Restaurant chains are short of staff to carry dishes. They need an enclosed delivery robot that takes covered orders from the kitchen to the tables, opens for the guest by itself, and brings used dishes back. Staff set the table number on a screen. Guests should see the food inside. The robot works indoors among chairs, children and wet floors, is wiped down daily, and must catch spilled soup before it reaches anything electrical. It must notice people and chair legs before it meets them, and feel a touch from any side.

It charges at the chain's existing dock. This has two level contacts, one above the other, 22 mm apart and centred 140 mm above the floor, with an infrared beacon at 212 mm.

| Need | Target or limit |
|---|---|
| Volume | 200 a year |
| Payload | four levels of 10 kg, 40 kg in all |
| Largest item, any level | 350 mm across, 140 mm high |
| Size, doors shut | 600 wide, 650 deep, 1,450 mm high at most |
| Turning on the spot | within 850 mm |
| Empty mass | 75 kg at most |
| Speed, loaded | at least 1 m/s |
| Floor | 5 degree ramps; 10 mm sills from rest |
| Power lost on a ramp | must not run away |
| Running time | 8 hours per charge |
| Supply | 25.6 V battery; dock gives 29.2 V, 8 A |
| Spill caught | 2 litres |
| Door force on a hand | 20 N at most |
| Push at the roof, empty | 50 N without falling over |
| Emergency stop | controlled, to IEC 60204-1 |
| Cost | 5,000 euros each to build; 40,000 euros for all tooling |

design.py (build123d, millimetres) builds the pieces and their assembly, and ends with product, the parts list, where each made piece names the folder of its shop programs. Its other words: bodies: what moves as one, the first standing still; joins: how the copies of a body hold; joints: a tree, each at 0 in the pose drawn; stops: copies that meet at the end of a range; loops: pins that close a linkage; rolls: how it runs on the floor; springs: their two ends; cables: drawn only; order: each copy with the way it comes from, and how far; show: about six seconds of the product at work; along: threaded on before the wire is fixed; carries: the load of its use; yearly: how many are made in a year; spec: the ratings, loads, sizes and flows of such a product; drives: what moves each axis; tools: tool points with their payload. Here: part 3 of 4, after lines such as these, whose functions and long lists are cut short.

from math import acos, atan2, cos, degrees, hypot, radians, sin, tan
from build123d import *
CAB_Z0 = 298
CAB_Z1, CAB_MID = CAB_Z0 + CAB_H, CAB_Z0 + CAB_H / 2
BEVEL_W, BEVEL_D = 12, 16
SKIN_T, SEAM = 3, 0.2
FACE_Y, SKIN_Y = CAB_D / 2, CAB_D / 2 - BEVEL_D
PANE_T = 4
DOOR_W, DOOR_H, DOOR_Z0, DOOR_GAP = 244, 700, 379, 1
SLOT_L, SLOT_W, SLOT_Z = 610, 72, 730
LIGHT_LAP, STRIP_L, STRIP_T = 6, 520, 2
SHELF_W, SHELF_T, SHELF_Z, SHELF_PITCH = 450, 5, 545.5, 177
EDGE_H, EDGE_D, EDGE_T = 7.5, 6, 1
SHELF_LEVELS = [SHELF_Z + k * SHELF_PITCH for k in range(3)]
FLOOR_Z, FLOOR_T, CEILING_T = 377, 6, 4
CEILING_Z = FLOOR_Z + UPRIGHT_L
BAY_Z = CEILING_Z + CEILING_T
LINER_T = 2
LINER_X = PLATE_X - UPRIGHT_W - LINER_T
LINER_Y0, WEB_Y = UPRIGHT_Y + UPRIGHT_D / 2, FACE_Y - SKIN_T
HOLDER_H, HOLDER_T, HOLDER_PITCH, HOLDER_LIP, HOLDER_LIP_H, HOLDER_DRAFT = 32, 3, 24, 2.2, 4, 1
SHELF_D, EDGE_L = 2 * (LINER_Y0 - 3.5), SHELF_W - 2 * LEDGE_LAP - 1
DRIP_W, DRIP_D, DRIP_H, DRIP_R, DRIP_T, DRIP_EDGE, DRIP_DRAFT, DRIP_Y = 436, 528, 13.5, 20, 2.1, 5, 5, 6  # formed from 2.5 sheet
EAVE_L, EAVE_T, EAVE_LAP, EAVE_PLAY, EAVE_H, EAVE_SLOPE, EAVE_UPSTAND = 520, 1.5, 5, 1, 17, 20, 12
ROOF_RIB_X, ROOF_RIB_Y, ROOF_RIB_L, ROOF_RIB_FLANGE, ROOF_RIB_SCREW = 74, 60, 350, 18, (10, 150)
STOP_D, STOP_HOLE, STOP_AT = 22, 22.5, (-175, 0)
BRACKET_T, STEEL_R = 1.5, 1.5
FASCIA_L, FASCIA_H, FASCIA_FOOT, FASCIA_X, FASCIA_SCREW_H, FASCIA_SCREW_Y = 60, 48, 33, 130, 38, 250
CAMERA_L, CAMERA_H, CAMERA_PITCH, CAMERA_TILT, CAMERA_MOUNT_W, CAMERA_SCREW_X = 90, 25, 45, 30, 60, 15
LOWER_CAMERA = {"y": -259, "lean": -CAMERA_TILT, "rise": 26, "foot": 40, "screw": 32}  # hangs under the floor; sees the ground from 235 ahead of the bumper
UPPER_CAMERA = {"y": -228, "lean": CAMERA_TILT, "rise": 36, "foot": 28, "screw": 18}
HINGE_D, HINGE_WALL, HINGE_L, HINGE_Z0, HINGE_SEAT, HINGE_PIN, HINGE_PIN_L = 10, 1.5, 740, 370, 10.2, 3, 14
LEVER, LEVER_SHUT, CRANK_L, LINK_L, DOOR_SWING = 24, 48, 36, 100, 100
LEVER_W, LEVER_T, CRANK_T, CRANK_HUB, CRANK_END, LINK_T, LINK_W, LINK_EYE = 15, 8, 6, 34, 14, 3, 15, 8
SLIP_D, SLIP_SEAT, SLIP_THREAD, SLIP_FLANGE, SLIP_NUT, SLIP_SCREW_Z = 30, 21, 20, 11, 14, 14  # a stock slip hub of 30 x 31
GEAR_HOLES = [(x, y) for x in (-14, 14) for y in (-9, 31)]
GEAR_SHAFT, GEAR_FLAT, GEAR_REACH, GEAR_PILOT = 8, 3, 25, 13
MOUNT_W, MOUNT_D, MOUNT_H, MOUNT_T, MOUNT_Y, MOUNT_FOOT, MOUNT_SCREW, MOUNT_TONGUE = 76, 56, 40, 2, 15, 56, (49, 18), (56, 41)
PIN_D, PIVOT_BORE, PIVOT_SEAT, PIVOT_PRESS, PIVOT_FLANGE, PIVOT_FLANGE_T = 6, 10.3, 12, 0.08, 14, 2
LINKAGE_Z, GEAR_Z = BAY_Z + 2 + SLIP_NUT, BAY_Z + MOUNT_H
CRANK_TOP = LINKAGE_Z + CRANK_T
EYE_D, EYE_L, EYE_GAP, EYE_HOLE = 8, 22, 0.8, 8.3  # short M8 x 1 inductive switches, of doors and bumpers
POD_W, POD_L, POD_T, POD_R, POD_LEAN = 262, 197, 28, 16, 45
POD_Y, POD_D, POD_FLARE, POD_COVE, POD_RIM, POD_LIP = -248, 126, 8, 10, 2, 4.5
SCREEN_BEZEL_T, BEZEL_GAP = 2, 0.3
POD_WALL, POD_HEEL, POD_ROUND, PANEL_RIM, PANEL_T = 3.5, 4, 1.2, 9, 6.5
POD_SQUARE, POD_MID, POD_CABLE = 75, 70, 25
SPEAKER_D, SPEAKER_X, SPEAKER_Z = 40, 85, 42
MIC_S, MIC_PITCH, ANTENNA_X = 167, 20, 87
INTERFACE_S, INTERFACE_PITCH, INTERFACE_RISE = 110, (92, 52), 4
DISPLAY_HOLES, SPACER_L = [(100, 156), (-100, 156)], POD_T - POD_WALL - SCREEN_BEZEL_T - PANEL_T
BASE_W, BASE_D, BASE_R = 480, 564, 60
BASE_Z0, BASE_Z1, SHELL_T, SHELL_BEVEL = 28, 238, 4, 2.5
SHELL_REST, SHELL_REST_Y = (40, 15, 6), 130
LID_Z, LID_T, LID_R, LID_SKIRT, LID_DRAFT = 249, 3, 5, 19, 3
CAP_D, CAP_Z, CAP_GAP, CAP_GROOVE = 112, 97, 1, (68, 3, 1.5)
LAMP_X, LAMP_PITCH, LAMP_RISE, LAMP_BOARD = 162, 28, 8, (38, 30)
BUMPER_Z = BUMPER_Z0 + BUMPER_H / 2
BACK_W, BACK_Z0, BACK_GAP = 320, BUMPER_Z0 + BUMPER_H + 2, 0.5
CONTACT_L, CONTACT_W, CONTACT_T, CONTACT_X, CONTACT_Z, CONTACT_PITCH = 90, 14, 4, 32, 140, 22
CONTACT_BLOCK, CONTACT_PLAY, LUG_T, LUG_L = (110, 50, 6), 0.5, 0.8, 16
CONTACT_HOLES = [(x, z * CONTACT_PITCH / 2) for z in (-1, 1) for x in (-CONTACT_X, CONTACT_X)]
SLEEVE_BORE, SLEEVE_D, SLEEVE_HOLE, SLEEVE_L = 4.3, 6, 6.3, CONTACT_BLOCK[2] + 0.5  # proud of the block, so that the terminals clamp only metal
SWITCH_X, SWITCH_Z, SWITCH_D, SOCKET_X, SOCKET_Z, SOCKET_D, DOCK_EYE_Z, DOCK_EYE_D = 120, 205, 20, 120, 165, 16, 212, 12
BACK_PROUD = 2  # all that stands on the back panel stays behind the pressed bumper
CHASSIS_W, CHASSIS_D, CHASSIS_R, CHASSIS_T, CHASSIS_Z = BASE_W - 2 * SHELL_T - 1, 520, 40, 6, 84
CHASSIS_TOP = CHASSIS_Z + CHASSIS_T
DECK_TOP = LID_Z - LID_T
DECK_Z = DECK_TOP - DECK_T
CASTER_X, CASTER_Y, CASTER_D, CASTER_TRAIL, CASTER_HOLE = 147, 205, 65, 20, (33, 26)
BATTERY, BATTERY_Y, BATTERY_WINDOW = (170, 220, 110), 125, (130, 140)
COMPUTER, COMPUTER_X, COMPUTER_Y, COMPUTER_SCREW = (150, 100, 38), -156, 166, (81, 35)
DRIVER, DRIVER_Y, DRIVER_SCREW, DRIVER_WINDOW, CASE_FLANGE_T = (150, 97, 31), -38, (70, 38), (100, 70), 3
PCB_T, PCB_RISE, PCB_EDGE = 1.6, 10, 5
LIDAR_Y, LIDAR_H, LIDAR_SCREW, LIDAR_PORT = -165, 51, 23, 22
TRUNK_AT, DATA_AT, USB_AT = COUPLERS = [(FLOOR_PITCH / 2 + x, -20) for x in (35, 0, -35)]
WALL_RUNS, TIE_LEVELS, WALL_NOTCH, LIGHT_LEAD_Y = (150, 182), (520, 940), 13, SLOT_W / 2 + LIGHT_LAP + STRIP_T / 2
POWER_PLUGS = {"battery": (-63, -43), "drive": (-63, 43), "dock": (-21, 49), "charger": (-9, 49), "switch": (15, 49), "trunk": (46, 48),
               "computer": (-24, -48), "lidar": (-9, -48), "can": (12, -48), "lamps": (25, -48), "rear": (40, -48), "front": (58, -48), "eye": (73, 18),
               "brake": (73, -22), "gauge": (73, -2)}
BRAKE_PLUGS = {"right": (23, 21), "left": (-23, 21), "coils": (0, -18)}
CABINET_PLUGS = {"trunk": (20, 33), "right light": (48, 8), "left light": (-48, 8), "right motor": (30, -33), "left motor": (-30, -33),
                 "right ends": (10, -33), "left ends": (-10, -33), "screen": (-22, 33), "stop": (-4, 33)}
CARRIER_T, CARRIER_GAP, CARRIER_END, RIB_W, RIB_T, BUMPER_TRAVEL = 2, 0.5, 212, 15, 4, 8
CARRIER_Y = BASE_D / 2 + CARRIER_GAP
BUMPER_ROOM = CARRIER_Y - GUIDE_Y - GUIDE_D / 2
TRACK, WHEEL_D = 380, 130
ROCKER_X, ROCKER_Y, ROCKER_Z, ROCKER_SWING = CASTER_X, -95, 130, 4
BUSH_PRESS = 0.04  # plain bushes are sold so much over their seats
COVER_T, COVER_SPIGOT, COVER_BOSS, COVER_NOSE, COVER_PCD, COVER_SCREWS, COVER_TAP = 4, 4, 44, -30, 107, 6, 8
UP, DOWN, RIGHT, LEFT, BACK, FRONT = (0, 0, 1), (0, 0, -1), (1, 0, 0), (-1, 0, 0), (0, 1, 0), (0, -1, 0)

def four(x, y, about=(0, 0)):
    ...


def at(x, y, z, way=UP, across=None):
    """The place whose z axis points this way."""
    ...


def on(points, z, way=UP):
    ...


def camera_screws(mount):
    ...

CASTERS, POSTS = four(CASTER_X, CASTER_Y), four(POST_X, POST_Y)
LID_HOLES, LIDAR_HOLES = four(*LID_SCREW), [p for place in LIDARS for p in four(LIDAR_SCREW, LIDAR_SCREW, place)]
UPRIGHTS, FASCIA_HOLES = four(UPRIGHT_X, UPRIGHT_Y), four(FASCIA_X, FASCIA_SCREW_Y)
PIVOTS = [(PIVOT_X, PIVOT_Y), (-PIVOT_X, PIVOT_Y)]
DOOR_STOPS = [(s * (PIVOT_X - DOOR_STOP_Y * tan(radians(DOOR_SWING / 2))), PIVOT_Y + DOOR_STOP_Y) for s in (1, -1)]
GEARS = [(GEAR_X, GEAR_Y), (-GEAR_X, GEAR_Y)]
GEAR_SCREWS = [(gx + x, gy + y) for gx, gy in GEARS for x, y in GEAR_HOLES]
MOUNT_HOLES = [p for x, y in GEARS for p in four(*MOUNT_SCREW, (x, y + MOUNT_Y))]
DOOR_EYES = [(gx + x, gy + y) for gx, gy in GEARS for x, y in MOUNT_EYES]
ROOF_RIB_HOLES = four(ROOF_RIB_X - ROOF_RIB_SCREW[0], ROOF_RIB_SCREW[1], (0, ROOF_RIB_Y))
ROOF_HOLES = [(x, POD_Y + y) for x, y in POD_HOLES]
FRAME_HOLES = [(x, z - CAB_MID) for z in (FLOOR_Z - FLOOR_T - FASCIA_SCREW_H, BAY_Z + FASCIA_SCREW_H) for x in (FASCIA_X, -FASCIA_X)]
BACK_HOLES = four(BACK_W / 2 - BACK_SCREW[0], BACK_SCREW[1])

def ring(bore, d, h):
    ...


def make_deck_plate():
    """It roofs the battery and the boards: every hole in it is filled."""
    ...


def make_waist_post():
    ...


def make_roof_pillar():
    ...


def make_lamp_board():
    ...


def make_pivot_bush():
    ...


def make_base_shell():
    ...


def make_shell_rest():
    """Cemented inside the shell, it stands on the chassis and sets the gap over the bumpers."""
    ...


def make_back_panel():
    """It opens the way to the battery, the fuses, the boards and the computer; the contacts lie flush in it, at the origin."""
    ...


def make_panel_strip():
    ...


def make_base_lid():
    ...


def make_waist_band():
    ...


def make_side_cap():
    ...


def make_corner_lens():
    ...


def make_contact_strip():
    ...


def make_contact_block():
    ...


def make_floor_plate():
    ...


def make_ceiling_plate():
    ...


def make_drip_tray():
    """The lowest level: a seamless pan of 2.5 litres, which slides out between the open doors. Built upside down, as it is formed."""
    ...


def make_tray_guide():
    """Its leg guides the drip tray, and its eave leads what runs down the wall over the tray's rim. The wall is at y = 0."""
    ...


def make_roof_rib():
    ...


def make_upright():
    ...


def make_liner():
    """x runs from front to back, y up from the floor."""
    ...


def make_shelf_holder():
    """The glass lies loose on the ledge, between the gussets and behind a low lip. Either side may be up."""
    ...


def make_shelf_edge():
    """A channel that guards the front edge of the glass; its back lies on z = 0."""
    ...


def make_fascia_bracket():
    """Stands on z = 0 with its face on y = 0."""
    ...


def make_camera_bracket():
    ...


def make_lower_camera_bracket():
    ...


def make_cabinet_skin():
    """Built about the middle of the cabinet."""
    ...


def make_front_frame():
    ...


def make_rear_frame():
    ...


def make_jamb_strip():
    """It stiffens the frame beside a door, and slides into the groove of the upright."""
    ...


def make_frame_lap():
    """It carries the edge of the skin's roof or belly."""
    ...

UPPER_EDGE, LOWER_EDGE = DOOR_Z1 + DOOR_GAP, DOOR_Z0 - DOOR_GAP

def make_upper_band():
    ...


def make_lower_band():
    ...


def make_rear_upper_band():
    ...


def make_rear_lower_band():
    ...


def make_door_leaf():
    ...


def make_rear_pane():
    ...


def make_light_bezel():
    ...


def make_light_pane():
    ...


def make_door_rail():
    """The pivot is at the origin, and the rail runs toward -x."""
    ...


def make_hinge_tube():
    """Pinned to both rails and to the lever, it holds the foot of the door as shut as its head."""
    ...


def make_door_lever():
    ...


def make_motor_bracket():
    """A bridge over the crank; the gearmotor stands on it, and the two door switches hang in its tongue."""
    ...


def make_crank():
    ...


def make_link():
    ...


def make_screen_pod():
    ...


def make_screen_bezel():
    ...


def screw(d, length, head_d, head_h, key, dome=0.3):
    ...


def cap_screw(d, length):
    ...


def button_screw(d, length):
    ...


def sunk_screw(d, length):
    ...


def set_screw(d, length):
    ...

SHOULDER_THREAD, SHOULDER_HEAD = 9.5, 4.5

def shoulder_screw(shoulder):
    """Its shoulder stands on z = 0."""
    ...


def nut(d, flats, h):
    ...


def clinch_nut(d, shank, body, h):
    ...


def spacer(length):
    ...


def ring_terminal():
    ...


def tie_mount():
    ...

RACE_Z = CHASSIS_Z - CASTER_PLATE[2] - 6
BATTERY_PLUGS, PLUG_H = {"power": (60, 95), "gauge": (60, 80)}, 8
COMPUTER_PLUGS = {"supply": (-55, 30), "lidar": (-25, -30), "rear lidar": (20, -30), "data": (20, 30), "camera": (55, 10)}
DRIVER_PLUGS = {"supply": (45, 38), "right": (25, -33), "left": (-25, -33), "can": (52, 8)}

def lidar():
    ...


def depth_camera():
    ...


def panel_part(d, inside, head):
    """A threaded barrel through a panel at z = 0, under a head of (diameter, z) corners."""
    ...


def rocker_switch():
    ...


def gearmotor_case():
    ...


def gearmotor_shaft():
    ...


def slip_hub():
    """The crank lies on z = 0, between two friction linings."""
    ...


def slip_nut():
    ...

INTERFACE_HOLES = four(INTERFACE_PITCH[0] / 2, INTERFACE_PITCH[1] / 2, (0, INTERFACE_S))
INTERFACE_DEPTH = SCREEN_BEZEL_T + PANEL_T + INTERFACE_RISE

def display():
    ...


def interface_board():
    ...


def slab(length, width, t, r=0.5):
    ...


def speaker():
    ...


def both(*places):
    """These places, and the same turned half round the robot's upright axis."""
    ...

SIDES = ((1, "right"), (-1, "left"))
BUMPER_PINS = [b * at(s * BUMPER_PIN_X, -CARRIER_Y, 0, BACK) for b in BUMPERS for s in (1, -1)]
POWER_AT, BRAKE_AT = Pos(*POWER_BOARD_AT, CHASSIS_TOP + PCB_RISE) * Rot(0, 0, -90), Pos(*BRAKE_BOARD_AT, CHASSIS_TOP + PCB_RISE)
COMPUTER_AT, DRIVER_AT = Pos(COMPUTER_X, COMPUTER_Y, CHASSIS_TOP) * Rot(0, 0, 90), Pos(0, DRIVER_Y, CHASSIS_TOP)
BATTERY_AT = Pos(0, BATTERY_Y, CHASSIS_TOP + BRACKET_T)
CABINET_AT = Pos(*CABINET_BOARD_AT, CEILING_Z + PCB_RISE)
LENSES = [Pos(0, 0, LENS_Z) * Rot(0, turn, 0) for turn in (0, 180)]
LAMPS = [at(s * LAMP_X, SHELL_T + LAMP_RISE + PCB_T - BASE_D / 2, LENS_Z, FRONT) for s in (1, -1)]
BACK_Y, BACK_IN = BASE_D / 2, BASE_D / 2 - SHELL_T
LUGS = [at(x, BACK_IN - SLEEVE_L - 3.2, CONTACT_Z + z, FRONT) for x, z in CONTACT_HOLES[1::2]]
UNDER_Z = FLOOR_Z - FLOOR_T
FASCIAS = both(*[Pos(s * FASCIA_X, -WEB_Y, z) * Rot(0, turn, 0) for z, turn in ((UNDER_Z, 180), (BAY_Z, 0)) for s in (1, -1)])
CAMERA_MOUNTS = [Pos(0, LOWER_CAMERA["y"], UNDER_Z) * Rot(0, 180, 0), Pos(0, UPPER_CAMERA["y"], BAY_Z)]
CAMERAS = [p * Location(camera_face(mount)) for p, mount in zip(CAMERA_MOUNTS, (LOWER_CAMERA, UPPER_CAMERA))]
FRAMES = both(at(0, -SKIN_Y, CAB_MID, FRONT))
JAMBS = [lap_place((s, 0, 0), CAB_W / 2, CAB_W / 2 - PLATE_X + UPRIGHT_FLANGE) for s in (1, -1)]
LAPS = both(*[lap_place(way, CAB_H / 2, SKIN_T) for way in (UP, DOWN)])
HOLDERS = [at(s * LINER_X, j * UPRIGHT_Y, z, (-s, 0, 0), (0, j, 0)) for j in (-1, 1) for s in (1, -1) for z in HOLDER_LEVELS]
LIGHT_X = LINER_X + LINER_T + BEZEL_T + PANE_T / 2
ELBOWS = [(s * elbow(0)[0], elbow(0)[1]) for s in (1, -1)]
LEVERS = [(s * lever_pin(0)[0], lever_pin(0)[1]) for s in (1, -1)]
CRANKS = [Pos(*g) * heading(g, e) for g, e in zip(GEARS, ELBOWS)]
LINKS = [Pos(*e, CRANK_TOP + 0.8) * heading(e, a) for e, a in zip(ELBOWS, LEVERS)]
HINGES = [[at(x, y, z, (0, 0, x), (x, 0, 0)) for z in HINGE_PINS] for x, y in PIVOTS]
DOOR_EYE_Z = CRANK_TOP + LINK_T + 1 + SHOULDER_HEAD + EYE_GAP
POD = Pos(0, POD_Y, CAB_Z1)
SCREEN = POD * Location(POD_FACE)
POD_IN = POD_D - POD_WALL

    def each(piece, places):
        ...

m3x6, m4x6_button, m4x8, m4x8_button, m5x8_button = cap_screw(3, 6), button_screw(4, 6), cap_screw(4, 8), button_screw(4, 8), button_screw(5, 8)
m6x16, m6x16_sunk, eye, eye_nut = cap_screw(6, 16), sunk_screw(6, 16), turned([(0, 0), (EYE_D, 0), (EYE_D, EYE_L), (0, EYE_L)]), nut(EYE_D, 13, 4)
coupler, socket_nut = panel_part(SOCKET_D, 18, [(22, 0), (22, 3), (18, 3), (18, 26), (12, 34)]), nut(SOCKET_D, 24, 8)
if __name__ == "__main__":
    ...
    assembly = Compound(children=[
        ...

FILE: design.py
        Pos(0, 0, DECK_Z) * make_deck_plate(),  # Deck plate-1
        *each(lidar(), both(Pos(0, LIDAR_Y, DECK_TOP))),  # Lidar
        *each(cap_screw(3, 10), on(LIDAR_HOLES, DECK_Z, DOWN)),  # Lidar screw
        Pos(*TRUNK_AT, DECK_TOP) * coupler,  # Trunk connector-1
        Pos(*DATA_AT, DECK_TOP) * coupler,  # Data coupler-1
        Pos(*USB_AT, DECK_TOP) * coupler,  # Camera coupler-1
        *each(socket_nut, on(COUPLERS, DECK_Z, DOWN)),  # Trunk connector nut
        *each(make_waist_post(), on(POSTS, DECK_TOP)),  # Waist post
        *each(cap_screw(8, 20), on(POSTS, DECK_Z, DOWN)),  # Post screw
        Location() * make_base_shell(),  # Base shell-1
        *each(make_shell_rest(), both(*[at(BASE_W / 2 - SHELL_T, s * SHELL_REST_Y, CHASSIS_TOP + SHELL_REST[1] / 2, LEFT) for s in (1, -1)])),  # Shell rest
        Pos(0, 0, LID_Z) * make_base_lid(),  # Base lid-1
        *each(m4x8_button, on(LID_HOLES, LID_Z)),  # Lid screw
        Pos(0, 0, LID_Z) * make_waist_band(),  # Waist band-1
        *each(make_side_cap(), both(at(BASE_W / 2 - SHELL_T, 0, CAP_Z, RIGHT, UP))),  # Side cap
        *each(make_corner_lens(), LENSES),  # Corner lens
        *each(make_lamp_board(), LAMPS),  # Lamp board
        *each(screw(2.2, 6.5, 4.2, 1.8, 1.5), [p * at(s * LAMP_PITCH / 2, 0, 0, DOWN) for p in LAMPS for s in (1, -1)]),  # Lamp screw
        *each(make_panel_strip(), [at(s * BACK_W / 2, BACK_IN, CONTACT_Z, FRONT, (s, 0, 0)) for s in (1, -1)]),  # Panel strip
        at(0, BACK_Y, CONTACT_Z, FRONT) * make_back_panel(),  # Back panel-1
        *each(m4x8_button, [at(x, BACK_Y, CONTACT_Z + z, BACK) for x, z in BACK_HOLES]),  # Panel screw
        at(0, BACK_IN, CONTACT_Z, FRONT) * make_contact_block(),  # Contact block-1
        *each(make_contact_strip(), [at(0, BACK_IN, CONTACT_Z + s * CONTACT_PITCH / 2, BACK) for s in (1, -1)]),  # Contact strip
        *each(sunk_screw(4, 16), [at(x, BACK_IN + CONTACT_T, CONTACT_Z + z, BACK) for x, z in CONTACT_HOLES[::2]]),  # Contact screw
        *each(sunk_screw(4, 20), [at(x, BACK_IN + CONTACT_T, CONTACT_Z + z, BACK) for x, z in CONTACT_HOLES[1::2]]),  # Terminal screw
        *each(ring(SLEEVE_BORE, SLEEVE_D, SLEEVE_L), [at(x, BACK_IN, CONTACT_Z + z, FRONT) for x, z in CONTACT_HOLES[1::2]]),  # Terminal sleeve
        *each(nut(4, 7, 3.2), [at(x, BACK_IN - t, CONTACT_Z + z, FRONT) for (x, z), t in zip(CONTACT_HOLES, 2 * (CONTACT_BLOCK[2], SLEEVE_L))]),  # Contact nut
        *each(ring_terminal(), LUGS),  # Ring terminal
        *each(nut(4, 7, 3.2), [p * Pos(0, 0, LUG_T) for p in LUGS]),  # Terminal nut
        at(SWITCH_X, BACK_Y, SWITCH_Z, BACK) * rocker_switch(),  # Main switch-1
        at(SOCKET_X, BACK_Y, SOCKET_Z, BACK) * panel_part(SOCKET_D, 18, [(20, 0), (20, BACK_PROUD), (13, BACK_PROUD), (13, -8)]),  # Charge socket-1
        at(SOCKET_X, BACK_IN, SOCKET_Z, FRONT) * socket_nut,  # Charge socket nut-1
        at(0, BACK_Y, DOCK_EYE_Z, BACK) * panel_part(DOCK_EYE_D, 18, [(16, 0), (16, 1), (12, BACK_PROUD)]),  # Docking sensor-1
        at(0, BACK_IN, DOCK_EYE_Z, FRONT) * nut(DOCK_EYE_D, 18, 6),  # Docking sensor nut-1
        Pos(0, 0, FLOOR_Z) * make_floor_plate(),  # Floor plate-1
        *each(sunk_screw(8, 20), on(POSTS, FLOOR_Z)),  # Floor screw
        at(0, DRIP_Y, FLOOR_Z, DOWN) * make_drip_tray(),  # Drip tray-1
        *each(make_tray_guide(), [at(s * LINER_X, EAVE_L / 2 - LINER_Y0, FLOOR_Z, UP, (0, s, 0)) for s in (1, -1)]),  # Tray guide
        *each(make_upright(), on(UPRIGHTS, FLOOR_Z)),  # Upright

        Pos(0, 0, CEILING_Z) * make_ceiling_plate(),  # Ceiling plate-1
        *each(cap_screw(5, 16), on(UPRIGHTS, UNDER_Z, DOWN) + on(UPRIGHTS, BAY_Z)),  # Upright screw
        *each(make_liner(), [at(s * (LINER_X + LINER_T / 2), 0, FLOOR_Z, RIGHT) for s in (1, -1)]),  # Liner
        *each(tie_mount(), [at(LINER_X + LINER_T, y, z, RIGHT) for y in WALL_RUNS for z in TIE_LEVELS]),  # Tie mount
        *each(make_light_bezel(), both(at(LIGHT_X - PANE_T / 2, 0, SLOT_Z, LEFT, UP), at(LIGHT_X + PANE_T / 2, 0, SLOT_Z, RIGHT, UP))),  # Light bezel
        *each(make_light_pane(), both(at(LIGHT_X, 0, SLOT_Z, RIGHT, UP))),  # Light pane
        *each(slab(STRIP_L, PANE_T - 0.2, STRIP_T), [at(s * LIGHT_X, LIGHT_LEAD_Y - STRIP_T / 2, SLOT_Z, BACK, UP) for s in (1, -1)]),  # Light strip
        *each(make_shelf_holder(), HOLDERS),  # Shelf holder
        *each(button_screw(3, 10), [h * Pos(0, s * HOLDER_PITCH / 2, HOLDER_T) for h in HOLDERS for s in (1, -1)]),  # Holder screw
        *each(slab(SHELF_W, SHELF_D, SHELF_T, 2), [Pos(0, 0, z - SHELF_T / 2) for z in SHELF_LEVELS]),  # Shelf
        *each(make_shelf_edge(), [at(0, -SHELF_D / 2 - EDGE_T, z, BACK) for z in SHELF_LEVELS]),  # Shelf edge
        *each(make_fascia_bracket(), FASCIAS),  # Fascia bracket
        *each(clinch_nut(4, 5.4, 7.9, 2), [f * Pos(0, WEB_Y - FASCIA_SCREW_Y, BRACKET_T) for f in FASCIAS]),  # Fascia foot nut
        *each(sunk_screw(4, 10), [f * at(0, WEB_Y - FASCIA_SCREW_Y, -t, DOWN) for f, t in zip(FASCIAS, 2 * (FLOOR_T, FLOOR_T, CEILING_T, CEILING_T))]),  # Fascia screw
        *each(clinch_nut(3, 4.2, 6.3, 1.5), [f * at(0, BRACKET_T, FASCIA_SCREW_H, BACK) for f in FASCIAS]),  # Fascia nut
        CAMERA_MOUNTS[0] * make_lower_camera_bracket(),  # Lower camera bracket-1
        CAMERA_MOUNTS[1] * make_camera_bracket(),  # Camera bracket-1
        *each(m4x6_button, on(camera_screws(LOWER_CAMERA), UNDER_Z - BRACKET_T, DOWN) + on(camera_screws(UPPER_CAMERA), BAY_Z + BRACKET_T)),  # Camera bracket screw
        *each(depth_camera(), CAMERAS),  # Depth camera
        *each(m3x6, [c * at(s * CAMERA_PITCH / 2, 0, -BRACKET_T, DOWN) for c in CAMERAS for s in (1, -1)]),  # Camera screw
        *each(make_roof_pillar(), on(ROOF_HOLES, BAY_Z)),  # Roof pillar
        *each(button_screw(4, 12), on(ROOF_HOLES, CEILING_Z, DOWN)),  # Pillar screw
        *each(make_roof_rib(), [Pos(0, ROOF_RIB_Y) * p for p in both(Pos(ROOF_RIB_X, 0, BAY_Z))]),  # Roof rib
        *each(m4x6_button, on(ROOF_RIB_HOLES, BAY_Z + BRACKET_T)),  # Roof rib screw
        *each(make_motor_bracket(), on(GEARS, BAY_Z)),  # Motor bracket
        *each(m4x6_button, on(MOUNT_HOLES, BAY_Z + MOUNT_T)),  # Motor bracket screw
        *each(gearmotor_case(), on(GEARS, GEAR_Z)),  # Door motor
        *each(gearmotor_shaft(), [Pos(0, 0, GEAR_Z) * c for c in CRANKS]),  # Door motor shaft
        *each(m4x8_button, on(GEAR_SCREWS, GEAR_Z - MOUNT_T, DOWN)),  # Door motor screw
        *each(make_crank(), [Pos(0, 0, LINKAGE_Z) * c for c in CRANKS]),  # Crank
        *each(slip_hub(), [Pos(0, 0, LINKAGE_Z) * c for c in CRANKS]),  # Slip hub
        *each(slip_nut(), [Pos(0, 0, LINKAGE_Z - SLIP_NUT) * c for c in CRANKS]),  # Slip hub nut
        *each(set_screw(4, SLIP_D / 2 - GEAR_FLAT), [c * at(-SLIP_D / 2, 0, LINKAGE_Z + SLIP_SCREW_Z, LEFT) for c in CRANKS]),  # Hub set screw
        *each(make_link(), LINKS),  # Link
        *each(ring(PIN_D, LINK_EYE + BUSH_PRESS, LINK_T), [p * Pos(x, 0) for p in LINKS for x in (0, LINK_L)]),  # Link bush
        *each(shoulder_screw(LINK_T + 1), on(ELBOWS + LEVERS, CRANK_TOP)),  # Link screw
        *each(eye, on(DOOR_EYES, DOOR_EYE_Z)),  # Door switch
        *each(eye_nut, on(DOOR_EYES, GEAR_Z) + on(DOOR_EYES, GEAR_Z - MOUNT_T, DOWN)),  # Door switch nut
        *each(cap_screw(6, 14), on(DOOR_STOPS, CEILING_Z, DOWN)),  # Door stop
        *each(nut(6, 10, 7), on(DOOR_STOPS, BAY_Z)),  # Door stop nut
        *each(make_pivot_bush(), on(PIVOTS, FLOOR_Z) + on(PIVOTS, CEILING_Z, DOWN)),  # Pivot bush
        *each(make_hinge_tube(), on(PIVOTS, HINGE_Z0)),  # Hinge tube
        *each(ring(HINGE_PIN - 1.2, HINGE_PIN, HINGE_PIN_L), [p * at(0, -HINGE_PIN_L / 2, 0, BACK) for hinge in HINGES for p in hinge]),  # Hinge pin
        *each(make_door_lever(), [hinge[2] * Rot(0, 0, LEVER_SHUT) for hinge in HINGES]),  # Door lever
        *each(make_door_rail(), [p for hinge in HINGES for p in hinge[:2]]),  # Door rail
        *each(make_door_leaf(), [at(s * (DOOR_GAP + DOOR_W / 2), -FACE_Y, DOOR_Z0 + DOOR_H / 2, FRONT, (s, 0, 0)) for s in (1, -1)]),  # Door leaf
        Pos(0, 0, CAB_MID) * make_cabinet_skin(),  # Cabinet skin-1
        FRAMES[0] * make_front_frame(),  # Front frame-1
        FRAMES[1] * make_rear_frame(),  # Rear frame-1
        *each(make_jamb_strip(), JAMBS),  # Jamb strip
        *each(make_frame_lap(), LAPS),  # Frame lap
        *each(sunk_screw(3, 8), [f * p for f in FRAMES for p in on(FRAME_HOLES, BEVEL_D)]),  # Frame screw
        at(0, -FACE_Y, UPPER_EDGE, FRONT) * make_upper_band(),  # Upper band-1
        at(0, -FACE_Y, LOWER_EDGE, FRONT, LEFT) * make_lower_band(),  # Lower band-1
        at(0, FACE_Y, UPPER_EDGE, BACK, LEFT) * make_rear_upper_band(),  # Rear upper band-1
        at(0, FACE_Y, LOWER_EDGE, BACK) * make_rear_lower_band(),  # Rear lower band-1
        at(0, FACE_Y, DOOR_Z0 + DOOR_H / 2, BACK) * make_rear_pane(),  # Rear pane-1
        POD * make_screen_pod(),  # Screen pod-1
        *each(button_screw(4, 16), on(ROOF_HOLES, CAB_Z1 + POD_WALL)),  # Pod screw
        SCREEN * make_screen_bezel(),  # Screen bezel-1
        SCREEN * display(),  # Touch display-1
        *each(spacer(SPACER_L), [SCREEN * p for p in on(DISPLAY_HOLES, POD_WALL - POD_T)]),  # Display spacer
        *each(button_screw(3, 8), [SCREEN * p for p in on(DISPLAY_HOLES, -POD_T, DOWN)]),  # Display screw
        SCREEN * interface_board(),  # Interface board-1
        *each(m3x6, [SCREEN * p for p in on(INTERFACE_HOLES, -INTERFACE_DEPTH - PCB_T, DOWN)]),  # Interface screw
        Pos(*STOP_AT, CAB_Z1) * panel_part(STOP_D, 28, [(28, 0), (28, 4), (18, 4), (18, 10), (32, 12), (32, 17), (24, 21)]),  # Stop button-1
        at(*STOP_AT, CAB_Z1 - SKIN_T, DOWN) * nut(STOP_D, 27, 5),  # Stop button nut-1
        *each(speaker(), [POD * at(s * SPEAKER_X, POD_IN, SPEAKER_Z, FRONT) for s in (1, -1)]),  # Speaker
        SCREEN * Pos(0, MIC_S, POD_WALL - POD_T) * slab(6 * MIC_PITCH, 14, 3),  # Microphone array-1
        *each(slab(42, 12, 1), [SCREEN * Pos(s * ANTENNA_X, MIC_S, POD_WALL - POD_T) for s in (1, -1)]),  # Antenna
    ])


# ---------------------------------------------------------------- the product

def n(name, first, last=None):
    """The copies first to last of a piece."""
    return [f"{name}-{k}" for k in range(first, (last or first) + 1)]


def share(name, k, count):
    """The k-th lot of so many copies."""
    return n(name, (k - 1) * count + 1, k * count)


def made(name, material, finish, **more):
    return {name: {"folder": name.lower().replace(" ", "_"), "material": material, "finish": finish, **more}}


def bought(name, what, finish=None, grams=None, **more):
    return {name: {"bought": what, **({"finish": finish} if finish else {}), **({"grams": grams} if grams else {}), **more}}


def thread(male, d, pitch, start, end):
    return {"male": male, "d": d, "pitch": pitch, "from": list(start), "to": list(end)}


def tapped(d, pitch, holes, z, depth):
    return [thread(False, d, pitch, (x, y, z), (x, y, z + depth)) for x, y in holes]


def barrel(d, pitch, length):
    return [thread(True, d, pitch, (0, 0, 0), (0, 0, length))]


def put(copies, way=None, travel=40, path=None):
    step = {"put": [copies] if isinstance(copies, str) else copies}
    if path:
        step["path"] = [list(p) for p in path]
    elif way:
        step.update({"from": list(way), "travel": travel})
    return step


def group(name, *steps):
    return {"group": name, "steps": list(steps)}


def spot(place, x=0, y=0, z=0):
    return tuple((place * Pos(x, y, z)).position)


def cable(d, *corners, finish="black rubber", starts_on=None, straights=1):
    """A cable along these corners, each rounded to 3.2 diameters; starts_on: the moving body that holds its first straights."""
    points = [Vector(c) for c in corners]
    ways = [(b - a).normalized() for a, b in zip(points, points[1:])]
    stops = [(points[0], ways[0])]
    for corner, before, after in zip(points[1:], ways, ways[1:]):
        cut = 3.2 * d * tan(radians(before.get_angle(after)) / 2)
        stops += [(corner - before * cut, before), (corner + after * cut, after)]
    stops.append((points[-1], ways[-1]))
    return {"d": d, "finish": finish,
            "through": [[starts_on if starts_on and k < 2 * straights else "frame", [round(v, 2) for v in p], [round(v, 3) for v in w]] for k, (p, w) in enumerate(stops)]}


def over(a, b, z, *via):
    """Up from a, along the level z, and down to b."""
    return [a, (*a[:2], z), *[(*v, z) for v in via], (*b[:2], z), b]


BLUE, STEEL, ALU, SHEET_ALU, MILD = "#41678c paint", "zinc steel", "aluminium 6061-T6", "aluminium 5052-H32", "mild steel S235"
CASTER_UNIT = "twin-wheel swivel caster 65 mm, ball races, polyurethane, 50 kg"
HUB_MOTOR = "frameless brushless motor, outer rotor, 24 V 250 W, 18 slots, 20 poles, 5 N m, 10 N m peak at 12.4 A"
ENCODER = "magnetic ring encoder 1024 ppr with three Hall sensors, 5 V"
GEARMOTOR = "worm gear motor 24 V 10 W with Hall encoder, 8 rpm, 3 N m, 6 N m peak at 0.8 A"
PROXIMITY = "inductive proximity switch M8x1 x 22, flush, 2 mm, NPN, 12 V"

PIECES = {
    **made("Chassis plate", MILD, "black paint"), **made("Deck plate", SHEET_ALU, "aluminium"), **made("Deck standoff", ALU, "aluminium"),
    **made("Waist post", ALU, "aluminium"), **made("Roof pillar", ALU, "aluminium"),
    **made("Battery tray", "steel DC01", STEEL), **made("Battery clamp", "steel DC01", STEEL), **made("Battery pad", "foam", "black foam"),
    **made("Rocker", ALU, "aluminium"), **made("Rocker stand", ALU, "aluminium"), **made("Rocker shaft", "stainless steel 303", "stainless steel"),
    **made("Caster shoe", MILD, STEEL), **made("Axle jaw", MILD, STEEL), **made("Axle", "steel C45", "blackened steel"),
    **made("Hub", ALU, "aluminium"), **made("Hub cover", ALU, "aluminium"), **made("Tyre", "rubber NR", "dark grey rubber"),
    **made("Bumper bracket", MILD, STEEL), **made("Bumper carrier", "steel DC01", "black paint"), **made("Bumper pin", MILD, "black paint"),
    **made("Bumper rib", MILD, "black paint"), **made("Bumper spring", "stainless steel 304", "stainless steel"), **made("Bumper strip", "rubber EPDM", "black rubber"),
    **made("Bumper yoke", MILD, STEEL), **made("Bumper post", "free-cutting steel 11SMnPb30", STEEL),
    **made("Base shell", "ABS", BLUE), **made("Shell rest", "ABS", "black plastic"), **made("Base lid", "ABS", BLUE), **made("Side cap", "ABS", BLUE),
    **made("Back panel", "ABS", BLUE), **made("Panel strip", SHEET_ALU, "aluminium"), **made("Waist band", "ABS", BLUE),
    **made("Corner lens", "resin", "#1f52c8 plastic"), **made("Contact strip", "brass C260", "nickel"), **made("Contact block", "ABS", "black plastic"),
    **made("Floor plate", SHEET_ALU, "aluminium"), **made("Ceiling plate", SHEET_ALU, "dark grey paint"), **made("Roof rib", SHEET_ALU, "aluminium"),
    **made("Drip tray", "ABS", "#33373c plastic"), **made("Tray guide", "aluminium 6063-T6", "dark grey paint"),
    **made("Upright", "aluminium 6063-T6", "aluminium"), **made("Liner", "ABS", "#33373c plastic"), **made("Shelf holder", "ABS", "#33373c plastic"),
    **made("Shelf edge", "aluminium 6063-T6", BLUE), **made("Light bezel", "ABS", BLUE), **made("Light pane", "acrylic", "#1f47b8 plastic"),
    **made("Fascia bracket", "steel DC01", STEEL), **made("Camera bracket", "steel DC01", STEEL), **made("Lower camera bracket", "steel DC01", STEEL),
    **made("Jamb strip", "ABS", "black plastic"), **made("Frame lap", "ABS", "black plastic"),
    **made("Cabinet skin", "ABS", BLUE), **made("Front frame", "ABS", BLUE), **made("Rear frame", "ABS", BLUE),
    **made("Upper band", "acrylic", "#17181a plastic"), **made("Lower band", "acrylic", "#17181a plastic"),  # a grade that passes the cameras' infrared
    **made("Rear upper band", "acrylic", "#17181a plastic"), **made("Rear lower band", "acrylic", "#17181a plastic"),
    **made("Door leaf", "PC", "smoked clear"), **made("Rear pane", "PC", "smoked clear"), **made("Door rail", "aluminium 6063-T6", "black paint"),
    **made("Pivot bush", "acetal (POM)", "black plastic"), **made("Crank", MILD, "blackened steel"), **made("Link", SHEET_ALU, "black paint"),
    **made("Hinge tube", "stainless steel 304", "stainless steel"), **made("Door lever", MILD, STEEL), **made("Motor bracket", "steel DC01", STEEL),
    **made("Screen pod", "ABS", BLUE), **made("Screen bezel", "acrylic", "#17181a plastic"),
    **made("Power board", "FR4", "green plastic"), **made("Brake board", "FR4", "green plastic"),
    **made("Cabinet board", "FR4", "green plastic"), **made("Lamp board", "FR4", "green plastic"),
    **bought("Caster plate", CASTER_UNIT, STEEL, 190), **bought("Caster fork", CASTER_UNIT, "black plastic", 90),
    **bought("Caster wheels", CASTER_UNIT, "dark grey plastic", 130),
    **bought("Stator", HUB_MOTOR, "copper", 850), **bought("Magnet ring", HUB_MOTOR, "steel", 330),
    **bought("Encoder head", ENCODER, "green plastic", 6), **bought("Encoder ring", ENCODER, "black plastic", 7),
    **bought("Stator key", "parallel key DIN 6885 A 6x6x16", "steel", 4),
    **bought("Cover bearing inner ring", "BEARING 6903"), **bought("Cover bearing outer ring", "BEARING 6903"),
    **bought("Hub bearing inner ring", "BEARING 6001"), **bought("Hub bearing outer ring", "BEARING 6001"),
    **bought("Shaft seal", "shaft lip seal 17x25x4 NBR", "black rubber", 3, material="rubber NBR"), **bought("Cover O-ring", "ORING 98.4x1"),
    **bought("Rocker buffer", "rubber buffer 20 x 10 with M6 x 6 stud", "black rubber", 9, material="rubber NR", threads=barrel(6, 1, -CHASSIS_T)),
    **bought("Rocker bush", "wrapped flanged bush 16 x 18 x 12, PTFE on steel", "steel", 7),
    **bought("Shaft washer", "large washer ISO 7093 M8", STEEL, 6),
    **bought("Link bush", "polymer sleeve bearing 6 x 8 x 3", "dark grey plastic", 0.1),
    **bought("Hinge pin", "stainless spring pin ISO 8752 3 x 14", "stainless steel", 0.5),
    **bought("Chassis grommet", "slit rubber grommet, 14 mm hole, 6 mm plate, 10 mm bore", "black rubber", 2, material="rubber EPDM"),
    **bought("Motor grommet", "slit rubber grommet, 30 mm hole, 6 mm plate, 26 mm bore", "black rubber", 4, material="rubber EPDM"),
    **bought("Lead seal", "rubber cable bush, 8 mm hole, 6 mm cable", "black rubber", 1, material="rubber NBR"),
    **bought("Tie mount", "adhesive cable tie mount 19 x 19 with tie", "black plastic", 2, material="PA6"),
    **bought("Terminal sleeve", "round brass spacer 4.3 x 6 x 6.5, nickel plated", "nickel", 0.8, material="brass C360"),
    **bought("Ring terminal", "crimp ring terminal M4, 1.5 mm2", "nickel", 1, material="copper"),
    **bought("Lead grommet", "rubber grommet, 8 mm hole, 3 mm plate, 4 mm bore", "black rubber", 1, material="rubber EPDM"),
    **bought("Battery", "LiFePO4 battery pack 25.6 V 25 Ah with BMS protection, thermistor and charge gauge on CAN, XT60", "#2a6fc0 plastic", 5800),
    **bought("Navigation computer", "fanless embedded computer 12 V 15 W with IMU, CAN, three Ethernet ports and USB", "dark grey paint", 600),
    **bought("Motor driver", "dual hub-motor servo driver 24 V, 2 x 15 A, 30 A peak, CAN, with stop input and dynamic braking", "black paint", 430),
    **bought("Lidar", "2D lidar 905 nm, 270 deg, 25 m, 12 V 3 W, Ethernet", "black plastic", 170, threads=tapped(3, 0.5, four(LIDAR_SCREW, LIDAR_SCREW), 0, 8)),
    **bought("Depth camera", "infrared depth camera 58 x 45 deg, USB 5 V 2 W", "dark grey paint", 72,
             threads=tapped(3, 0.5, [(s * CAMERA_PITCH / 2, 0) for s in (1, -1)], 0, 6)),
    **bought("Door motor", GEARMOTOR, "steel", 330, threads=tapped(4, 0.7, GEAR_HOLES, 0, 8)), **bought("Door motor shaft", GEARMOTOR, "steel", 20),
    **bought("Slip hub", "friction slip hub 30 x 31, 8 mm bore, 0.5 to 5 N m", "blackened steel", 70,
             threads=[*barrel(SLIP_THREAD, 1, -SLIP_NUT), thread(False, 4, 0.7, (-SLIP_D / 2, 0, SLIP_SCREW_Z), (-GEAR_SHAFT / 2, 0, SLIP_SCREW_Z))]),
    **bought("Slip hub nut", "self-locking adjusting nut M20x1 of the slip hub, with disc springs and lining", "blackened steel", 35,
             threads=tapped(SLIP_THREAD, 1, [(0, 0)], 0, SLIP_NUT / 2)),
    **bought("Bumper switch", PROXIMITY, "nickel", 12, threads=barrel(8, 1, EYE_L)), **bought("Door switch", PROXIMITY, "nickel", 12, threads=barrel(8, 1, EYE_L)),
    **bought("Trunk connector", "sealed keyed circular panel connector M16, 8 poles, 7 A, with plug", "nickel", 30, threads=barrel(SOCKET_D, 1, -18)),
    **bought("Data coupler", "sealed panel coupler M16 for M12 Ethernet leads, with plug", "nickel", 30, threads=barrel(SOCKET_D, 1, -18)),
    **bought("Camera coupler", "sealed panel coupler M16 for USB-C leads, with plug", "nickel", 30, threads=barrel(SOCKET_D, 1, -18)),
    **bought("Charge socket", "keyed charge socket M16, 2 poles, 10 A", "nickel", 14, threads=barrel(SOCKET_D, 1, -18)),
    **bought("Docking sensor", "infrared docking receiver M12, 3.3 V", "black plastic", 8, threads=barrel(DOCK_EYE_D, 1, -18)),
    **bought("Main switch", "round snap-in rocker switch 20 mm, 24 V 10 A", "black plastic", 6, material="PA6"),
    **bought("Stop button", "emergency stop button 22 mm, twist release, 2 NC, 24 V 3 A", "red plastic", 35, threads=barrel(STOP_D, 1, -16)),
    **bought("Stop button nut", "panel nut M22x1", "black plastic", 4, threads=tapped(STOP_D, 1, [(0, 0)], 0, 5)),
    **bought("Light strip", "blue LED strip 24 V 3 W, 4 mm wide", "#4f86ff plastic", 6),
    **bought("Shelf", "toughened smoked glass 450 x 489 x 5, edges ground", "smoked clear", 2750, material="glass"),
    **bought("Touch display", "10 inch touch display 12 V 4 W, LVDS", "#55585e plastic", 380,
             threads=tapped(3, 0.5, INTERFACE_HOLES, -INTERFACE_DEPTH, 6) + tapped(3, 0.5, DISPLAY_HOLES, -SCREEN_BEZEL_T - PANEL_T, 5.5)),
    **{name: {"bought": f"hexagon spacer M3 x {length:g}, male and female", "finish": "brass", "grams": grams,
              "threads": [*tapped(3, 0.5, [(0, 0)], 0, 6), thread(True, 3, 0.5, (0, 0, length), (0, 0, length + 4))]}
       for name, length, grams in (("Display spacer", SPACER_L, 3), ("Board spacer", PCB_RISE, 2))},
    **bought("Interface board", "Android single-board computer 12 V 6 W, 2 GB, 16 GB, Wi-Fi, amplifier", "green plastic", 60),
    **bought("Speaker", "loudspeaker 40 mm 4 ohm 10 W", "black plastic", 40), **bought("Microphone array", "linear six-microphone array, USB 5 V", "green plastic", 8),
    **bought("Antenna", "adhesive Wi-Fi antenna with lead", "black plastic", 2),
    **bought("Link screw", "shoulder screw 6 x 4, M5", "blackened steel", 5, threads=barrel(5, 0.8, -SHOULDER_THREAD)),
    **{name: {"bought": size} for size, names in {
        "ISO4762 M3x6": ["Board screw", "Camera screw", "Interface screw"], "ISO4762 M3x10": ["Cover screw", "Lidar screw"],
        "ISO4762 M4x6": ["Clamp screw"], "ISO4762 M4x8": ["Computer screw", "Driver screw"],
        "ISO4762 M5x16": ["Upright screw"], "ISO4762 M6x10": ["Caster screw"], "ISO4762 M6x14": ["Door stop"],
        "ISO4762 M6x16": ["Standoff screw", "Stand screw"], "ISO4762 M6x20": ["Jaw screw"], "ISO4762 M8x16": ["Shaft screw"], "ISO4762 M8x20": ["Post screw"],
        "ISO7380 M3x8": ["Display screw"], "ISO7380 M3x10": ["Holder screw"], "ISO7380 M4x6": ["Camera bracket screw", "Roof rib screw", "Motor bracket screw"],
        "ISO7380 M4x8": ["Lid screw", "Panel screw", "Door motor screw"], "ISO7380 M4x12": ["Pillar screw"], "ISO7380 M4x16": ["Pod screw"],
        "ISO7380 M5x6": ["Battery tray screw"], "ISO7380 M5x8": ["Bumper bracket screw"],
        "ISO10642 M3x8": ["Frame screw"], "ISO10642 M4x10": ["Fascia screw"], "ISO10642 M4x16": ["Contact screw"], "ISO10642 M4x20": ["Terminal screw"],
        "ISO10642 M6x16": ["Shoe screw", "Bumper post screw"], "ISO10642 M8x20": ["Floor screw"],
        "ISO4026 M4x12": ["Hub set screw"], "ISO4026 M6x12": ["Shaft set screw"], "TAPPING 2.2x6.5": ["Lamp screw"],
        "ISO4032 M4": ["Contact nut", "Terminal nut"], "ISO7040 M6": ["Door stop nut", "Bumper nut"], "ISO7089 M6": ["Bumper washer"],
        "ISO4035 M8x1": ["Bumper switch nut", "Door switch nut"], "ISO4035 M12x1": ["Docking sensor nut"], "ISO4035 M16x1": ["Trunk connector nut", "Charge socket nut"],
        "CLINCH M3": ["Fascia nut"], "CLINCH M4": ["Fascia foot nut"], "STANDOFF M3x10": ["Board standoff"]}.items() for name in names},
}

# Screws in metal threads carry a locking patch
BODIES, JOINS, JOINTS, STOPS, LOOPS, SPRINGS, DRIVES = {"frame": []}, [], [], [], [], [], []


def join(how, first, *others):
    JOINS.extend([first, other, how] for other in others)


def joint(name, kind, on, moves, where, axis, **more):
    JOINTS.append({"name": name, "type": kind, "on": on, "moves": moves, "at": list(where), "axis": list(axis), **more})


DRIVE_UNITS, DOOR_DRIVES, DOORS, BUMPER_UNITS = [], [], [], []
for k, (s, side) in enumerate(SIDES, 1):
    out, inward = (s, 0, 0), (-s, 0, 0)
    c = {name: f"{name}-{k}" for name in PIECES}

    # Hub motor and front caster on their rocker
    bushes = share("Rocker bush", k, 2)
    BODIES[f"{side} rocker"] = [c["Rocker"], *bushes, c["Axle"], c["Stator key"], c["Stator"], c["Encoder head"], c["Cover bearing inner ring"],
                                c["Hub bearing inner ring"], c["Lead seal"], c["Axle jaw"], *share("Jaw screw", k, 2),
                                c["Caster shoe"], *share("Shoe screw", k, 2), c["Caster plate"], *share("Caster screw", k, 4)]
    BODIES[f"{side} wheel"] = [c["Hub"], c["Hub cover"], c["Tyre"], c["Magnet ring"], c["Encoder ring"], c["Cover bearing outer ring"],
                               c["Hub bearing outer ring"], c["Shaft seal"], c["Cover O-ring"], *share("Cover screw", k, COVER_SCREWS)]
    joint(f"{side} suspension", "hinge", "frame", f"{side} rocker", (s * ROCKER_X, ROCKER_Y, ROCKER_Z), RIGHT, range=[-ROCKER_SWING, ROCKER_SWING], holds_by="load")
    joint(f"{side} wheel", "hinge", f"{side} rocker", f"{side} wheel", (s * TRACK / 2, 0, WHEEL_D / 2), RIGHT)
    STOPS += [{"joint": f"{side} suspension", "at": ROCKER_SWING, "between": [c["Rocker"], c["Rocker buffer"]]},
              {"joint": f"{side} suspension", "at": -ROCKER_SWING, "between": [c["Rocker"], f"Rocker buffer-{k + 2}"]}]
    DRIVES.append({"joint": f"{side} wheel", "by": [c["Stator"], c["Magnet ring"]], "rated": 5, "peak": 10, "speed": 1060, "brake": False})
    join("press", c["Rocker"], *bushes)
    join("press", c["Axle"], c["Stator key"], c["Stator"], c["Lead seal"])
    join("press", c["Hub"], c["Hub bearing outer ring"])
    join("press", c["Hub cover"], c["Cover bearing outer ring"], c["Shaft seal"])
    join("glue", c["Hub"], c["Tyre"], c["Magnet ring"])
    join("glue", c["Hub cover"], c["Encoder ring"])
    join("glue", c["Stator"], c["Encoder head"])
    DRIVE_UNITS += [
        group(f"{side} hub", put(c["Hub"]), put([c["Hub bearing inner ring"], c["Hub bearing outer ring"]], inward, 60),
              put(c["Magnet ring"], inward, 50), put(c["Tyre"], inward, 50)),
        group(f"{side} cover", put(c["Hub cover"]), put([c["Cover bearing inner ring"], c["Cover bearing outer ring"]], out, 20),
              put(c["Shaft seal"], inward, 20), put(c["Cover O-ring"], out, 20), put(c["Encoder ring"], out, 20)),
        group(f"{side} rocker", put(c["Rocker"]), put(bushes[0], RIGHT, 20), put(bushes[1], LEFT, 20)),
        group(f"{side} motor", put(c["Axle"]), put(c["Stator key"], DOWN, 20), put(c["Stator"], out, 60), put(c["Encoder head"], inward, 60),
              put(f"@{side} hub", out, 70), put(f"@{side} cover", inward, 50), put(share("Cover screw", k, COVER_SCREWS), inward),
              put(c["Lead seal"], inward, 20)),
        put(f"@{side} rocker", out, 120), put(c["Shaft washer"], out, 90), put(c["Shaft screw"], out, 100),
        put(c["Caster shoe"], DOWN), put(share("Shoe screw", k, 2), DOWN),
        put(f"@{side} motor", DOWN, 140), put(c["Axle jaw"], DOWN), put(share("Jaw screw", k, 2), DOWN)]

    # Door: in the roof bay, the gearmotor's crank swings the hinge tube through a link and a lever.
    rails, hinge_pins, eyes = share("Door rail", k, 2), share("Hinge pin", k, 3), share("Link bush", k, 2)
    BODIES[f"{side} door"] = [c["Door leaf"], *rails, c["Hinge tube"], *hinge_pins, c["Door lever"], f"Link screw-{k + 2}"]
    BODIES[f"{side} crank"] = [c["Door motor shaft"], c["Slip hub"], c["Slip hub nut"], c["Hub set screw"], c["Crank"], c["Link screw"]]
    BODIES[f"{side} link"] = [c["Link"], *eyes]
    joint(f"{side} door", "hinge", "frame", f"{side} door", (*PIVOTS[k - 1], DOOR_Z0), (0, 0, s), range=[0, DOOR_SWING])
    joint(f"{side} crank", "hinge", "frame", f"{side} crank", (*GEARS[k - 1], LINKAGE_Z), (0, 0, s))
    joint(f"{side} link", "hinge", f"{side} crank", f"{side} link", (*ELBOWS[k - 1], CRANK_TOP + LINK_T), (0, 0, s))
    LOOPS.append({"between": [f"{side} link", f"{side} door"], "at": [*LEVERS[k - 1], CRANK_TOP + LINK_T], "axis": list(UP)})
    STOPS += [{"joint": f"{side} door", "at": angle, "between": [rails[1], c["Door stop"]]} for angle in (0, DOOR_SWING)]
    DRIVES.append({"joint": f"{side} door", "by": [c["Door motor"], c["Door motor shaft"]], "rated": 0.33, "peak": 0.33, "speed": 45, "brake": True})  # what the slip hub passes on
    join("glue", c["Door leaf"], *rails)
    join("press", c["Link"], *eyes)
    join("press", "Floor plate-1", c["Pivot bush"])
    join("press", "Ceiling plate-1", f"Pivot bush-{k + 2}")
    for pin, pinned in zip(hinge_pins, [*rails, c["Door lever"]]):
        join("press", pin, pinned, c["Hinge tube"])
    switch_nuts = share("Door switch nut", k, 2), share("Door switch nut", k + 2, 2)
    DOOR_DRIVES += [
        group(f"{side} link", put(c["Link"]), put(eyes, UP, 10)),
        group(f"{side} crank", put(c["Slip hub"]), put(c["Crank"], DOWN), put(c["Slip hub nut"], DOWN), put(f"@{side} link", UP, 20), put(c["Link screw"], UP)),
        group(f"{side} door drive", put(c["Motor bracket"]), put(share("Door switch", k, 2), UP), put(switch_nuts[0], UP), put(switch_nuts[1], DOWN),
              put([c["Door motor"], c["Door motor shaft"]], UP, 60), put(share("Door motor screw", k, 4), DOWN, 50), put(f"@{side} crank", DOWN, 50),
              put(c["Hub set screw"], path=[tuple(Plane(CRANKS[k - 1]).x_dir * -15), (0, 0, -50)]))]
    DOORS += [put(rails, FRONT, 60), put(c["Hinge tube"], UP, HINGE_L), put(c["Door lever"], UP), put(hinge_pins, FRONT), put(c["Door leaf"], FRONT),
              put(f"@{side} door drive", UP, 90), put(share("Motor bracket screw", k, 4), UP, 90), put(f"Link screw-{k + 2}", UP, 70)]

    # Wall with its light
    inner, outer = share("Light bezel", k, 2)
    join("glue", c["Liner"], inner, c["Upright"], f"Upright-{k + 2}", c["Tray guide"])
    join("glue", "Cabinet skin-1", c["Upright"], f"Upright-{k + 2}", c["Roof rib"])
    join("glue", c["Light pane"], inner, outer, c["Light strip"])

    # Base cover and pod
    join("glue", "Base shell-1", c["Side cap"], c["Corner lens"], c["Panel strip"], *share("Shell rest", k, 2))
    join("glue", "Screen pod-1", c["Speaker"], c["Antenna"])

    end, pins = ("front", "rear")[k - 1], share("Bumper pin", k, 2)
    BODIES[f"{end} bumper"] = [c["Bumper carrier"], c["Bumper rib"], c["Bumper strip"], *pins, *share("Bumper washer", k, 2), c["Bumper yoke"], *share("Bumper nut", k, 2)]
    joint(f"{end} bumper", "slide", "frame", f"{end} bumper", (0, -s * CARRIER_Y, BUMPER_Z), (0, s, 0), range=[0, BUMPER_TRAVEL])
    STOPS += [{"joint": f"{end} bumper", "at": 0, "between": [f"Bumper washer-{2 * k}", c["Bumper bracket"]]},
              {"joint": f"{end} bumper", "at": BUMPER_TRAVEL, "between": [pins[1], c["Bumper bracket"]]}]
    SPRINGS += [{"copy": name, "from": [f"{end} bumper", spot(pin)], "to": ["frame", spot(pin, z=BUMPER_ROOM)]}
                for name, pin in zip(share("Bumper spring", k, 2), BUMPER_PINS[2 * k - 2:])]
    join("weld", c["Bumper carrier"], c["Bumper rib"], *pins)  # the rib is stitch welded; the pins are plug welded from outside, under the rubber
    join("glue", c["Bumper carrier"], c["Bumper strip"])
    join("snap", c["Bumper bracket"], *share("Lead grommet", k, 2))
    BUMPER_UNITS += [group(f"{end} bumper", put(c["Bumper carrier"]), put(c["Bumper rib"], UP, 20), put(pins, (0, s, 0), 60),
                           put(c["Bumper strip"], (0, -s, 0), 130), put(share("Bumper spring", k, 2), (0, s, 0), 110)),
                     put(f"@{end} bumper", (0, -s, 0), 130),
                     *[put(copies, path=[(0, s * 20, 0), (0, 0, -60)]) for copies in (share("Bumper washer", k, 2), c["Bumper yoke"], share("Bumper nut", k, 2))]]

CASTER_NAMES = ["front right caster", "front left caster", "rear right caster", "rear left caster"]
for k, (name, (x, y)) in enumerate(zip(CASTER_NAMES, CASTERS), 1):
    BODIES[f"{name} fork"], BODIES[f"{name} wheels"] = n("Caster fork", k), n("Caster wheels", k)
    joint(f"{name} swivel", "hinge", f"{name.split()[1]} rocker" if y < 0 else "frame", f"{name} fork", (x, y, RACE_Z), UP)
    joint(f"{name} roll", "hinge", f"{name} fork", f"{name} wheels", (x, y + CASTER_TRAIL, CASTER_D / 2), RIGHT)

join("snap", "Chassis plate-1", *n("Chassis grommet", 1, 2), *n("Motor grommet", 1, 2))
join("glue", "Battery clamp-1", "Battery pad-1")
# Clinch nuts and standoffs are pressed until the sheet flows into their undercuts
join("press", "Ceiling plate-1", *n("Board standoff", 1, 4))
for k in range(1, 9):
    join("press", f"Fascia bracket-{k}", f"Fascia nut-{k}", f"Fascia foot nut-{k}")
join("glue", "Base lid-1", "Base shell-1", "Waist band-1")
join("snap", "Back panel-1", "Main switch-1")
join("glue", "Back panel-1", "Contact block-1")
join("rests", "Drip tray-1", "Floor plate-1")
join("glue", "Liner-1", *n("Tie mount", 1, 4))
for k in range(1, 4):
    join("glue", f"Shelf-{k}", f"Shelf edge-{k}")
    join("rests", f"Shelf-{k}", *[f"Shelf holder-{k + 3 * corner}" for corner in range(4)])
join("glue", "Front frame-1", "Upper band-1", "Lower band-1", *n("Jamb strip", 1, 2), *n("Frame lap", 1, 2))
join("glue", "Rear frame-1", "Rear pane-1", "Rear upper band-1", "Rear lower band-1", *n("Frame lap", 3, 4))
join("glue", "Screen bezel-1", "Touch display-1")
join("glue", "Screen pod-1", "Microphone array-1")

# Supply rails
#   25.6 V, 30 A fuse: battery to the power board; through 33 ohms of precharge, then through its drive relay, to the motor driver, 2 x 12.4 A at peak.
#   24 V switched, 5 A fuse: main switch to the converters, the relay coils and the trunk; 1.5 A for door motors and light strips, 1 A for the pod.
#   12 V, 3 A, power board: navigation computer, lidars, bumper switches, corner lamps.  12 V, 2 A, cabinet board: interface board, display, door switches.
#   5 V and 3.3 V, both boards: controllers, CAN, docking sensor, door encoders (10 mA each).
#   29.2 V, 8 A in, 10 A fuse: charge socket, or the contact strips through the charge relay, which closes once the dock's voltage is sensed on them.
# Drivers and inputs
#   Each hub motor, with its Hall sensors and encoder: motor driver, by the cable through its axle. It has no holding brake.
#   Brake board: its relays short both motors' windings whenever the drive relay is open, so also when switched off or flat.
#   Each door motor and its encoder: an H-bridge on the cabinet board, limited to 0.8 A. The worm holds the door. Door switches: cabinet board.
#   Stop button: cabinet board and trunk. One contact cuts the door bridges, the other the driver's stop input, at once; the driver keeps its supply and brakes
#   at the rated torque, in 0.9 s at most on the level and 2.1 s down a ramp, and after 2.5 s a timer on the power board drops the drive relay and the brake relays (stop category 1, IEC 60204-1).
#   Bumper switches: power board, whose controller stops the drives in the same way.
#   CAN: navigation computer, motor driver, battery gauge, power and cabinet boards, interface board.
#   Lidars (Ethernet) and lower camera (USB): navigation computer.  Upper camera, microphones, speakers, antennas: interface board.
#   Trunk, data and camera leads part at the deck's three couplers, which a hand reaches through the floor with the drip tray out.
power = {name: spot(POWER_AT, *p, PCB_T + (16 if name in ("battery", "drive") else 8)) for name, p in POWER_PLUGS.items()}
brake = {name: spot(BRAKE_AT, *p, PCB_T + (8 if name == "coils" else 12)) for name, p in BRAKE_PLUGS.items()}
bay = {name: spot(CABINET_AT, *p, PCB_T + 8) for name, p in CABINET_PLUGS.items()}
computer = {name: spot(COMPUTER_AT, *p, COMPUTER[2] + 2) for name, p in COMPUTER_PLUGS.items()}
driver = {name: spot(DRIVER_AT, *p, DRIVER[2] + 2) for name, p in DRIVER_PLUGS.items()}
pack = {name: spot(BATTERY_AT, x + 8, BATTERY[1] / 2 + 5, z) for name, (x, z) in BATTERY_PLUGS.items()}
WALL_X, UNDER_FLOOR, IN_BAY, POD_PORT = LIGHT_X, CAB_Z0 + 34, BAY_Z + 40, POD_Y + POD_MID
UNDER_DECK, OVER_DECK = DECK_TOP - 18, DECK_TOP + 34


def socket(k):
    """The mouth of a socket in the interface board's lower row."""
    return spot(SCREEN, 18 * (k - 1.5), INTERFACE_S - 25, -INTERFACE_DEPTH - 8)


def edge_socket(k):
    """The same in the upper row, which faces the top of the pod."""
    return spot(SCREEN, 18 * (k - 1.5), INTERFACE_S + 29, -INTERFACE_DEPTH - 5)


def into_pod(dx, dy, k):
    """From the roof bay up through the pod's floor to a socket."""
    return [(dx, POD_PORT + dy, IN_BAY + 10), (dx, POD_PORT + dy, CAB_Z1 + 8), socket(k)]


CABLES = [
    cable(7, pack["power"], (100, *pack["power"][1:]), (*power["battery"][:2], pack["power"][2]), power["battery"], finish="red rubber"),
    cable(3, pack["gauge"], (104, *pack["gauge"][1:]), (112, 170, pack["gauge"][2]), (*power["gauge"][:2], pack["gauge"][2]), power["gauge"]),
    cable(7, *over(power["drive"], driver["supply"], 190, (140, 30)), finish="red rubber"),
    cable(3, *over(power["can"], driver["can"], 154, (150, 125), (135, 30))),
    cable(3, *over(power["brake"], brake["coils"], 162, (105, -20), (90, -120))),
    cable(5, *over(power["computer"], computer["supply"], 218, (-120, 155))),
    cable(3, *over(power["lidar"], (4, LIDAR_Y, 0), 200, (112, 60), (104, -60))[:-1], (4, LIDAR_Y, DECK_TOP - 12)),
    cable(5, *over(computer["lidar"], (-3, LIDAR_Y, 0), 200, (-104, -20))[:-1], (-3, LIDAR_Y, DECK_TOP - 12), finish="blue rubber"),
    cable(3, *over((power["lidar"][0], power["lidar"][1] + 4, power["lidar"][2]), (4, -LIDAR_Y - 4, 0), 210)[:-1], (4, -LIDAR_Y - 4, DECK_TOP - 12)),
    cable(5, *over(computer["rear lidar"], (-3, -LIDAR_Y - 4, 0), 209)[:-1], (-3, -LIDAR_Y - 4, DECK_TOP - 12), finish="blue rubber"),
    cable(4, *over(power["switch"], (SWITCH_X, BACK_Y - 40, 0), SWITCH_Z)[:-1], (SWITCH_X, BACK_Y - 17, SWITCH_Z)),
    cable(5, *over(power["charger"], (SOCKET_X, BACK_Y - 36, 0), SOCKET_Z, (180, 200))[:-1], (SOCKET_X, BACK_Y - 18, SOCKET_Z)),
    cable(3, *over(power["eye"], (0, BACK_Y - 36, 0), DOCK_EYE_Z, (180, 150), (120, 225))[:-1], (0, BACK_Y - 18, DOCK_EYE_Z)),
    *[cable(2.5, *over((power["dock"][0], power["dock"][1] + s * 2, power["dock"][2]), (160, *(end := spot(lug, LUG_L, 0, 2.2))[1:]), end[2], (185, 200))[:-1], end,
            finish=colour) for s, lug, colour in zip((1, -1), LUGS, ("black rubber", "red rubber"))],
    cable(7, *over(power["trunk"], (*TRUNK_AT, 0), 176, (210, 70))[:-1], (*TRUNK_AT, UNDER_DECK)),
    cable(5, *over(computer["data"], (*DATA_AT, 0), 184, (-120, -55), (45, -55))[:-1], (*DATA_AT, UNDER_DECK), finish="blue rubber"),
    cable(4, *over(computer["camera"], (*USB_AT, 0), 212, (-110, -20))[:-1], (*USB_AT, UNDER_DECK)),
    cable(7, *over((*TRUNK_AT, OVER_DECK), (WALL_X, WALL_RUNS[0], 0), UNDER_FLOOR, (200, 20))[:-2], (WALL_X, WALL_RUNS[0], UNDER_FLOOR + 12),
          (WALL_X, WALL_RUNS[0], IN_BAY - 10), (*bay["trunk"][:2], IN_BAY + 10), bay["trunk"]),
    cable(5, *over((*DATA_AT, OVER_DECK), (WALL_X, WALL_RUNS[1], 0), UNDER_FLOOR, (110, 170))[:-2], (WALL_X, WALL_RUNS[1], UNDER_FLOOR + 12),
          (WALL_X, WALL_RUNS[1], IN_BAY + 4), (20, 135, IN_BAY + 20), *into_pod(5, 3, 2), finish="blue rubber"),
    cable(4, *over((*USB_AT, OVER_DECK), (0, -190, 0), spot(CAMERAS[0], z=-20)[2])[:-1], spot(CAMERAS[0], z=-20), spot(CAMERAS[0], z=-8)),
    cable(3, spot(CAMERAS[1], z=-8), spot(CAMERAS[1], z=-30), *into_pod(-5, -4, 1)),
    cable(3, bay["screen"], (*bay["screen"][:2], IN_BAY + 10), (-20, -60, IN_BAY + 10), *into_pod(5, -4, 3)),
    cable(3, bay["stop"], (*bay["stop"][:2], IN_BAY - 6), (-30, 90, IN_BAY - 6), (*STOP_AT, IN_BAY - 6), (*STOP_AT, CAB_Z1 - 28), finish="yellow rubber"),
    cable(1.5, edge_socket(1), spot(SCREEN, -9, MIC_S - 18, -INTERFACE_DEPTH - 5), spot(SCREEN, -9, MIC_S - 7, POD_WALL - POD_T + 2)),
